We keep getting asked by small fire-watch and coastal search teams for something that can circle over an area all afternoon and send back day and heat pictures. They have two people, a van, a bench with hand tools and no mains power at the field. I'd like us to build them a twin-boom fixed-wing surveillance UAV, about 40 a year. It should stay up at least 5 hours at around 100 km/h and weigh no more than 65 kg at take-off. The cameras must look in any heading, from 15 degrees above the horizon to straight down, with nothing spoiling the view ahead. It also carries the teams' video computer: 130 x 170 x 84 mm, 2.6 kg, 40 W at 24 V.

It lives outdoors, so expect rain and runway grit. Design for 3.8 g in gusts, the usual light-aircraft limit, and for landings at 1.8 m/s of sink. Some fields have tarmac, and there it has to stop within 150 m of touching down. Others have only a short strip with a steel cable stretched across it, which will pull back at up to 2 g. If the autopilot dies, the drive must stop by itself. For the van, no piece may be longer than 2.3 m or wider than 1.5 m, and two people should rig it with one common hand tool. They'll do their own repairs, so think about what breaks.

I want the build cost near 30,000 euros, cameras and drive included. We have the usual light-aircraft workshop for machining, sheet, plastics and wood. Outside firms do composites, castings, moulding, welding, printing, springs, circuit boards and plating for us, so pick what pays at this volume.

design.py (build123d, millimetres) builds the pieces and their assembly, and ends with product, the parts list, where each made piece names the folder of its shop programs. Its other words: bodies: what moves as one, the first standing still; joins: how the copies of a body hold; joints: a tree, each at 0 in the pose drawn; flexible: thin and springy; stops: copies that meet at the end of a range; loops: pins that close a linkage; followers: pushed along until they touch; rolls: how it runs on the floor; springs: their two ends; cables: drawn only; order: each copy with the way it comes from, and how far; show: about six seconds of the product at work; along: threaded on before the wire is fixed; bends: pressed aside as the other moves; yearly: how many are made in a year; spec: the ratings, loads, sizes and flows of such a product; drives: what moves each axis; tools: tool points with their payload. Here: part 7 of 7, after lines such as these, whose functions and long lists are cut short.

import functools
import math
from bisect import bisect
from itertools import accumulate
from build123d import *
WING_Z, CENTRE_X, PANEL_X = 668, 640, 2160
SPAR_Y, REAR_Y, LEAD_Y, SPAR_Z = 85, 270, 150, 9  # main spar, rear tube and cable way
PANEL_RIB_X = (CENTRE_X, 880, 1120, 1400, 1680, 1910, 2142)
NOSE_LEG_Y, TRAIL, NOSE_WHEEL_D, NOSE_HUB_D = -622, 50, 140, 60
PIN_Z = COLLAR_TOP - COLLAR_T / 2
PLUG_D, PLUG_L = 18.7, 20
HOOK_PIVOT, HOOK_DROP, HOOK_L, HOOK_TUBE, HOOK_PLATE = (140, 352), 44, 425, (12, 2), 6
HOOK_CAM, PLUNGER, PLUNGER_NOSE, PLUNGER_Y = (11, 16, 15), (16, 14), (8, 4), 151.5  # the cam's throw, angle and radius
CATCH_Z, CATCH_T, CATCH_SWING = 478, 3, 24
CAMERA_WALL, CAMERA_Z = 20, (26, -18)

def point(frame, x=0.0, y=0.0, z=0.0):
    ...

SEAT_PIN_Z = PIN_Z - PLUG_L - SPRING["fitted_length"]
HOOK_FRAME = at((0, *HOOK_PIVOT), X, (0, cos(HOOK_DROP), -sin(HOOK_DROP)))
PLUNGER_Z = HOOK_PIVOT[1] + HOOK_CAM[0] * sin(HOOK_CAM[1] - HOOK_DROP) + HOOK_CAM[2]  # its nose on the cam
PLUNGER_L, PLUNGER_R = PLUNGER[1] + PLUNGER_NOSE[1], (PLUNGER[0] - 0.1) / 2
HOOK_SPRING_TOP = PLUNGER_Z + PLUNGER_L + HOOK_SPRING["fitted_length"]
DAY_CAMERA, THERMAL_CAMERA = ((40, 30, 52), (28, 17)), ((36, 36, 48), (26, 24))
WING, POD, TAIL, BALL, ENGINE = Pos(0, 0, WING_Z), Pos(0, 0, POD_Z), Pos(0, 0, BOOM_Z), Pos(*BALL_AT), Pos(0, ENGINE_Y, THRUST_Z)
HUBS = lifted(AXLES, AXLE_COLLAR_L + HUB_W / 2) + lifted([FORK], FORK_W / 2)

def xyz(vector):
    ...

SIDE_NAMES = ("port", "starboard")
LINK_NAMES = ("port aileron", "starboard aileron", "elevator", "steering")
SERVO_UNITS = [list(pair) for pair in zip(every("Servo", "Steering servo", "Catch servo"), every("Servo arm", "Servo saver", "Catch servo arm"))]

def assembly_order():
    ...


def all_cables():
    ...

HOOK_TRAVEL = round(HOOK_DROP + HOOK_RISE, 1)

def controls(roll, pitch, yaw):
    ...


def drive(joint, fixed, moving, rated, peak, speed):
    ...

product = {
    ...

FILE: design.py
    "springs": [{"copy": "Nose spring-1", "from": ["steering", [0, NOSE_LEG_Y, PIN_Z - PLUG_L / 2]], "to": ["nose leg", [0, NOSE_LEG_Y, SEAT_PIN_Z + PLUG_L / 2]]},
                {"copy": "Hook spring-1", "from": ["airframe", [0, PLUNGER_Y, HOOK_SPRING_TOP]], "to": ["hook plunger", [0, PLUNGER_Y, PLUNGER_Z + PLUNGER_L]]}],
    "drives": [
        # At 35 m/s and full throw the elevator asks 1.9 N m and an aileron 1.3; a taxi turn of 0.3 g asks 1.8 of the steering.
        *[drive(name, *pair, 2, 6, 350) for name, pair in zip(LINK_NAMES[:3], SERVO_UNITS)],
        drive("steering", *SERVO_UNITS[3], 2, 3, 350),
        drive("hook catch", *SERVO_UNITS[4], 1.1, 3.2, 400),
        *[drive(f"{side} rudder", f"Rudder servo-{k + 1}", f"Rudder servo output-{k + 1}", 0.8, 2.4, 400) for k, side in enumerate(SIDE_NAMES)],
        drive("throttle", "Throttle servo-1", "Throttle servo output-1", 1.1, 3.2, 400),
        drive("camera pan", "Pan motor stator-1", "Pan motor rotor-1", 0.25, 0.6, 120),
        drive("camera tilt", "Tilt motor stator-1", "Tilt motor rotor-1", 0.08, 0.2, 120),
        drive("propeller", "Engine-1", "Crankshaft-1", 18, 20, 36000)],
    # The cameras and their computer are the payload, and are among the pieces.
    "tools": [{"on": "Day camera-1", "at": xyz(point(BALL, 0, CAMERA_WALL - DAY_CAMERA[0][2] - DAY_CAMERA[1][1], CAMERA_Z[0])), "payload_kg": 0}],
    "rolls": {"along": [0, -1, 0], "wheels": [["nose wheel", "Nose tyre-1"], ["port wheel", "Main tyre-1"], ["starboard wheel", "Main tyre-2"]]},
    # 24 V bus, 21 A at peak on flat batteries: two 6S batteries and the generator's controller feed the power board through ideal diodes; the main switch and a 25 A fuse follow.
    #   Each branch has its own fuse: two servo regulators (10 A each), the payload computer (40 W, which feeds the gimbal controller; 5 A),
    #   the propeller's parking with the brake driver (5 A), the 5 V converter (2 A) and the ignition with the fuel valve (9 W; 1 A). The batteries are charged on the ground.
    # 7.4 V, twice 25 A: each regulator feeds one servo board, whose four servos take 21 A when all are stalled. Its plugs give supply and the autopilot's pulses.
    #   Port: aileron (through the wing joint), rudder and elevator (through the boom), throttle. Starboard: aileron, rudder, steering, hook catch.
    # 5 V, 3 A: the power board's converter feeds the autopilot, and through it the data radio and both GNSS aerials.
    # The gimbal controller drives the pan motor, reads its encoder and has the attitude from the autopilot;
    #   the tilt motor, its encoder, the ball's gyro and both cameras (12 V, from the controller) hang on the slip ring.
    # Stop: the ignition switch and a transistor that the autopilot must hold on lie in series with the fuel valve and the ignition unit, which reads the crank sensor.
    # Landing: on a runway the hook stays stowed and the engine idles; the autopilot's pulse to the brake driver feeds both wheel brakes (24 V, 0.4 A each), which stop it from 21 m/s in 100 m.
    #   On a short strip a taut cable would rise into the propeller's disc, so the ignition is cut and the generator parks the blades level before the hook is freed; the brakes back up a missed cable.
    # Fuel runs down the starboard side through the filter and the valve to the carburettor's pump; the tank vents through the belly, and is filled from outside.
    #   The engine's leads run down the port side and are potted in their grommets; the plug leads stay behind the firewall, 45 clear of the fuel hose.
    # Leads end in plugs and are tied to the frames, and hoses are wired on their barbs; plugs, ties and wires are left out
    "cables": all_cables(),
    "order": assembly_order(),
    "show": [
        {"move": {"hook catch": CATCH_SWING}, "seconds": 0.3},
        {"move": {"hook": HOOK_TRAVEL, "camera pan": 60, "camera tilt": 30}, "seconds": 0.8},
        {"move": {"hook catch": 0, **controls(20, -25, 25)}, "seconds": 0.7},
        {"move": {"throttle": 15, "propeller": 1080, "camera pan": -70, "camera tilt": 70, **controls(-20, 25, -25)}, "seconds": 1.3},
        {"move": {"propeller": 2160, "throttle": 75, "camera pan": 0, "camera tilt": 10, **controls(0, 0, 0)}, "seconds": 0.8},
        {"move": {"propeller": 4320, "roll": 700, "elevator": 15}, "seconds": 1.4},
        {"move": {"propeller": 4680, "throttle": 0, "elevator": 0}, "seconds": 0.5},
        {"move": {"hook catch": CATCH_SWING}, "seconds": 0.2},
        {"move": {"hook": 0}, "seconds": 0.3}],
    # The centre of mass lies at 43 % of the mean chord dry and 39 % fuelled; the neutral point is estimated at 53 %.
    "spec": {"grams": 43000, "size": [4800, None, 1104], "volts": 24, "use": "vehicle, outdoor",
             "loads": [{"on": "Hook shoe-1", "newtons": 1120, "way": xyz(HOOK_FRAME.x_axis.direction), "at": xyz(point(HOOK_FRAME, HOOK_L + 35, -4))},
                       {"on": "Wing joiner-1", "newtons": 560, "way": [0, 0, 1], "at": [PANEL_RIB_X[3], SPAR_Y, WING_Z + SPAR_Z]},
                       {"on": "Main hub-1", "newtons": 1550, "way": [0, 0, 1], "at": xyz(HUBS[0].position)},
                       {"on": "Nose hub-1", "newtons": 780, "way": [0, 0, 1], "at": xyz(HUBS[2].position)}]}}
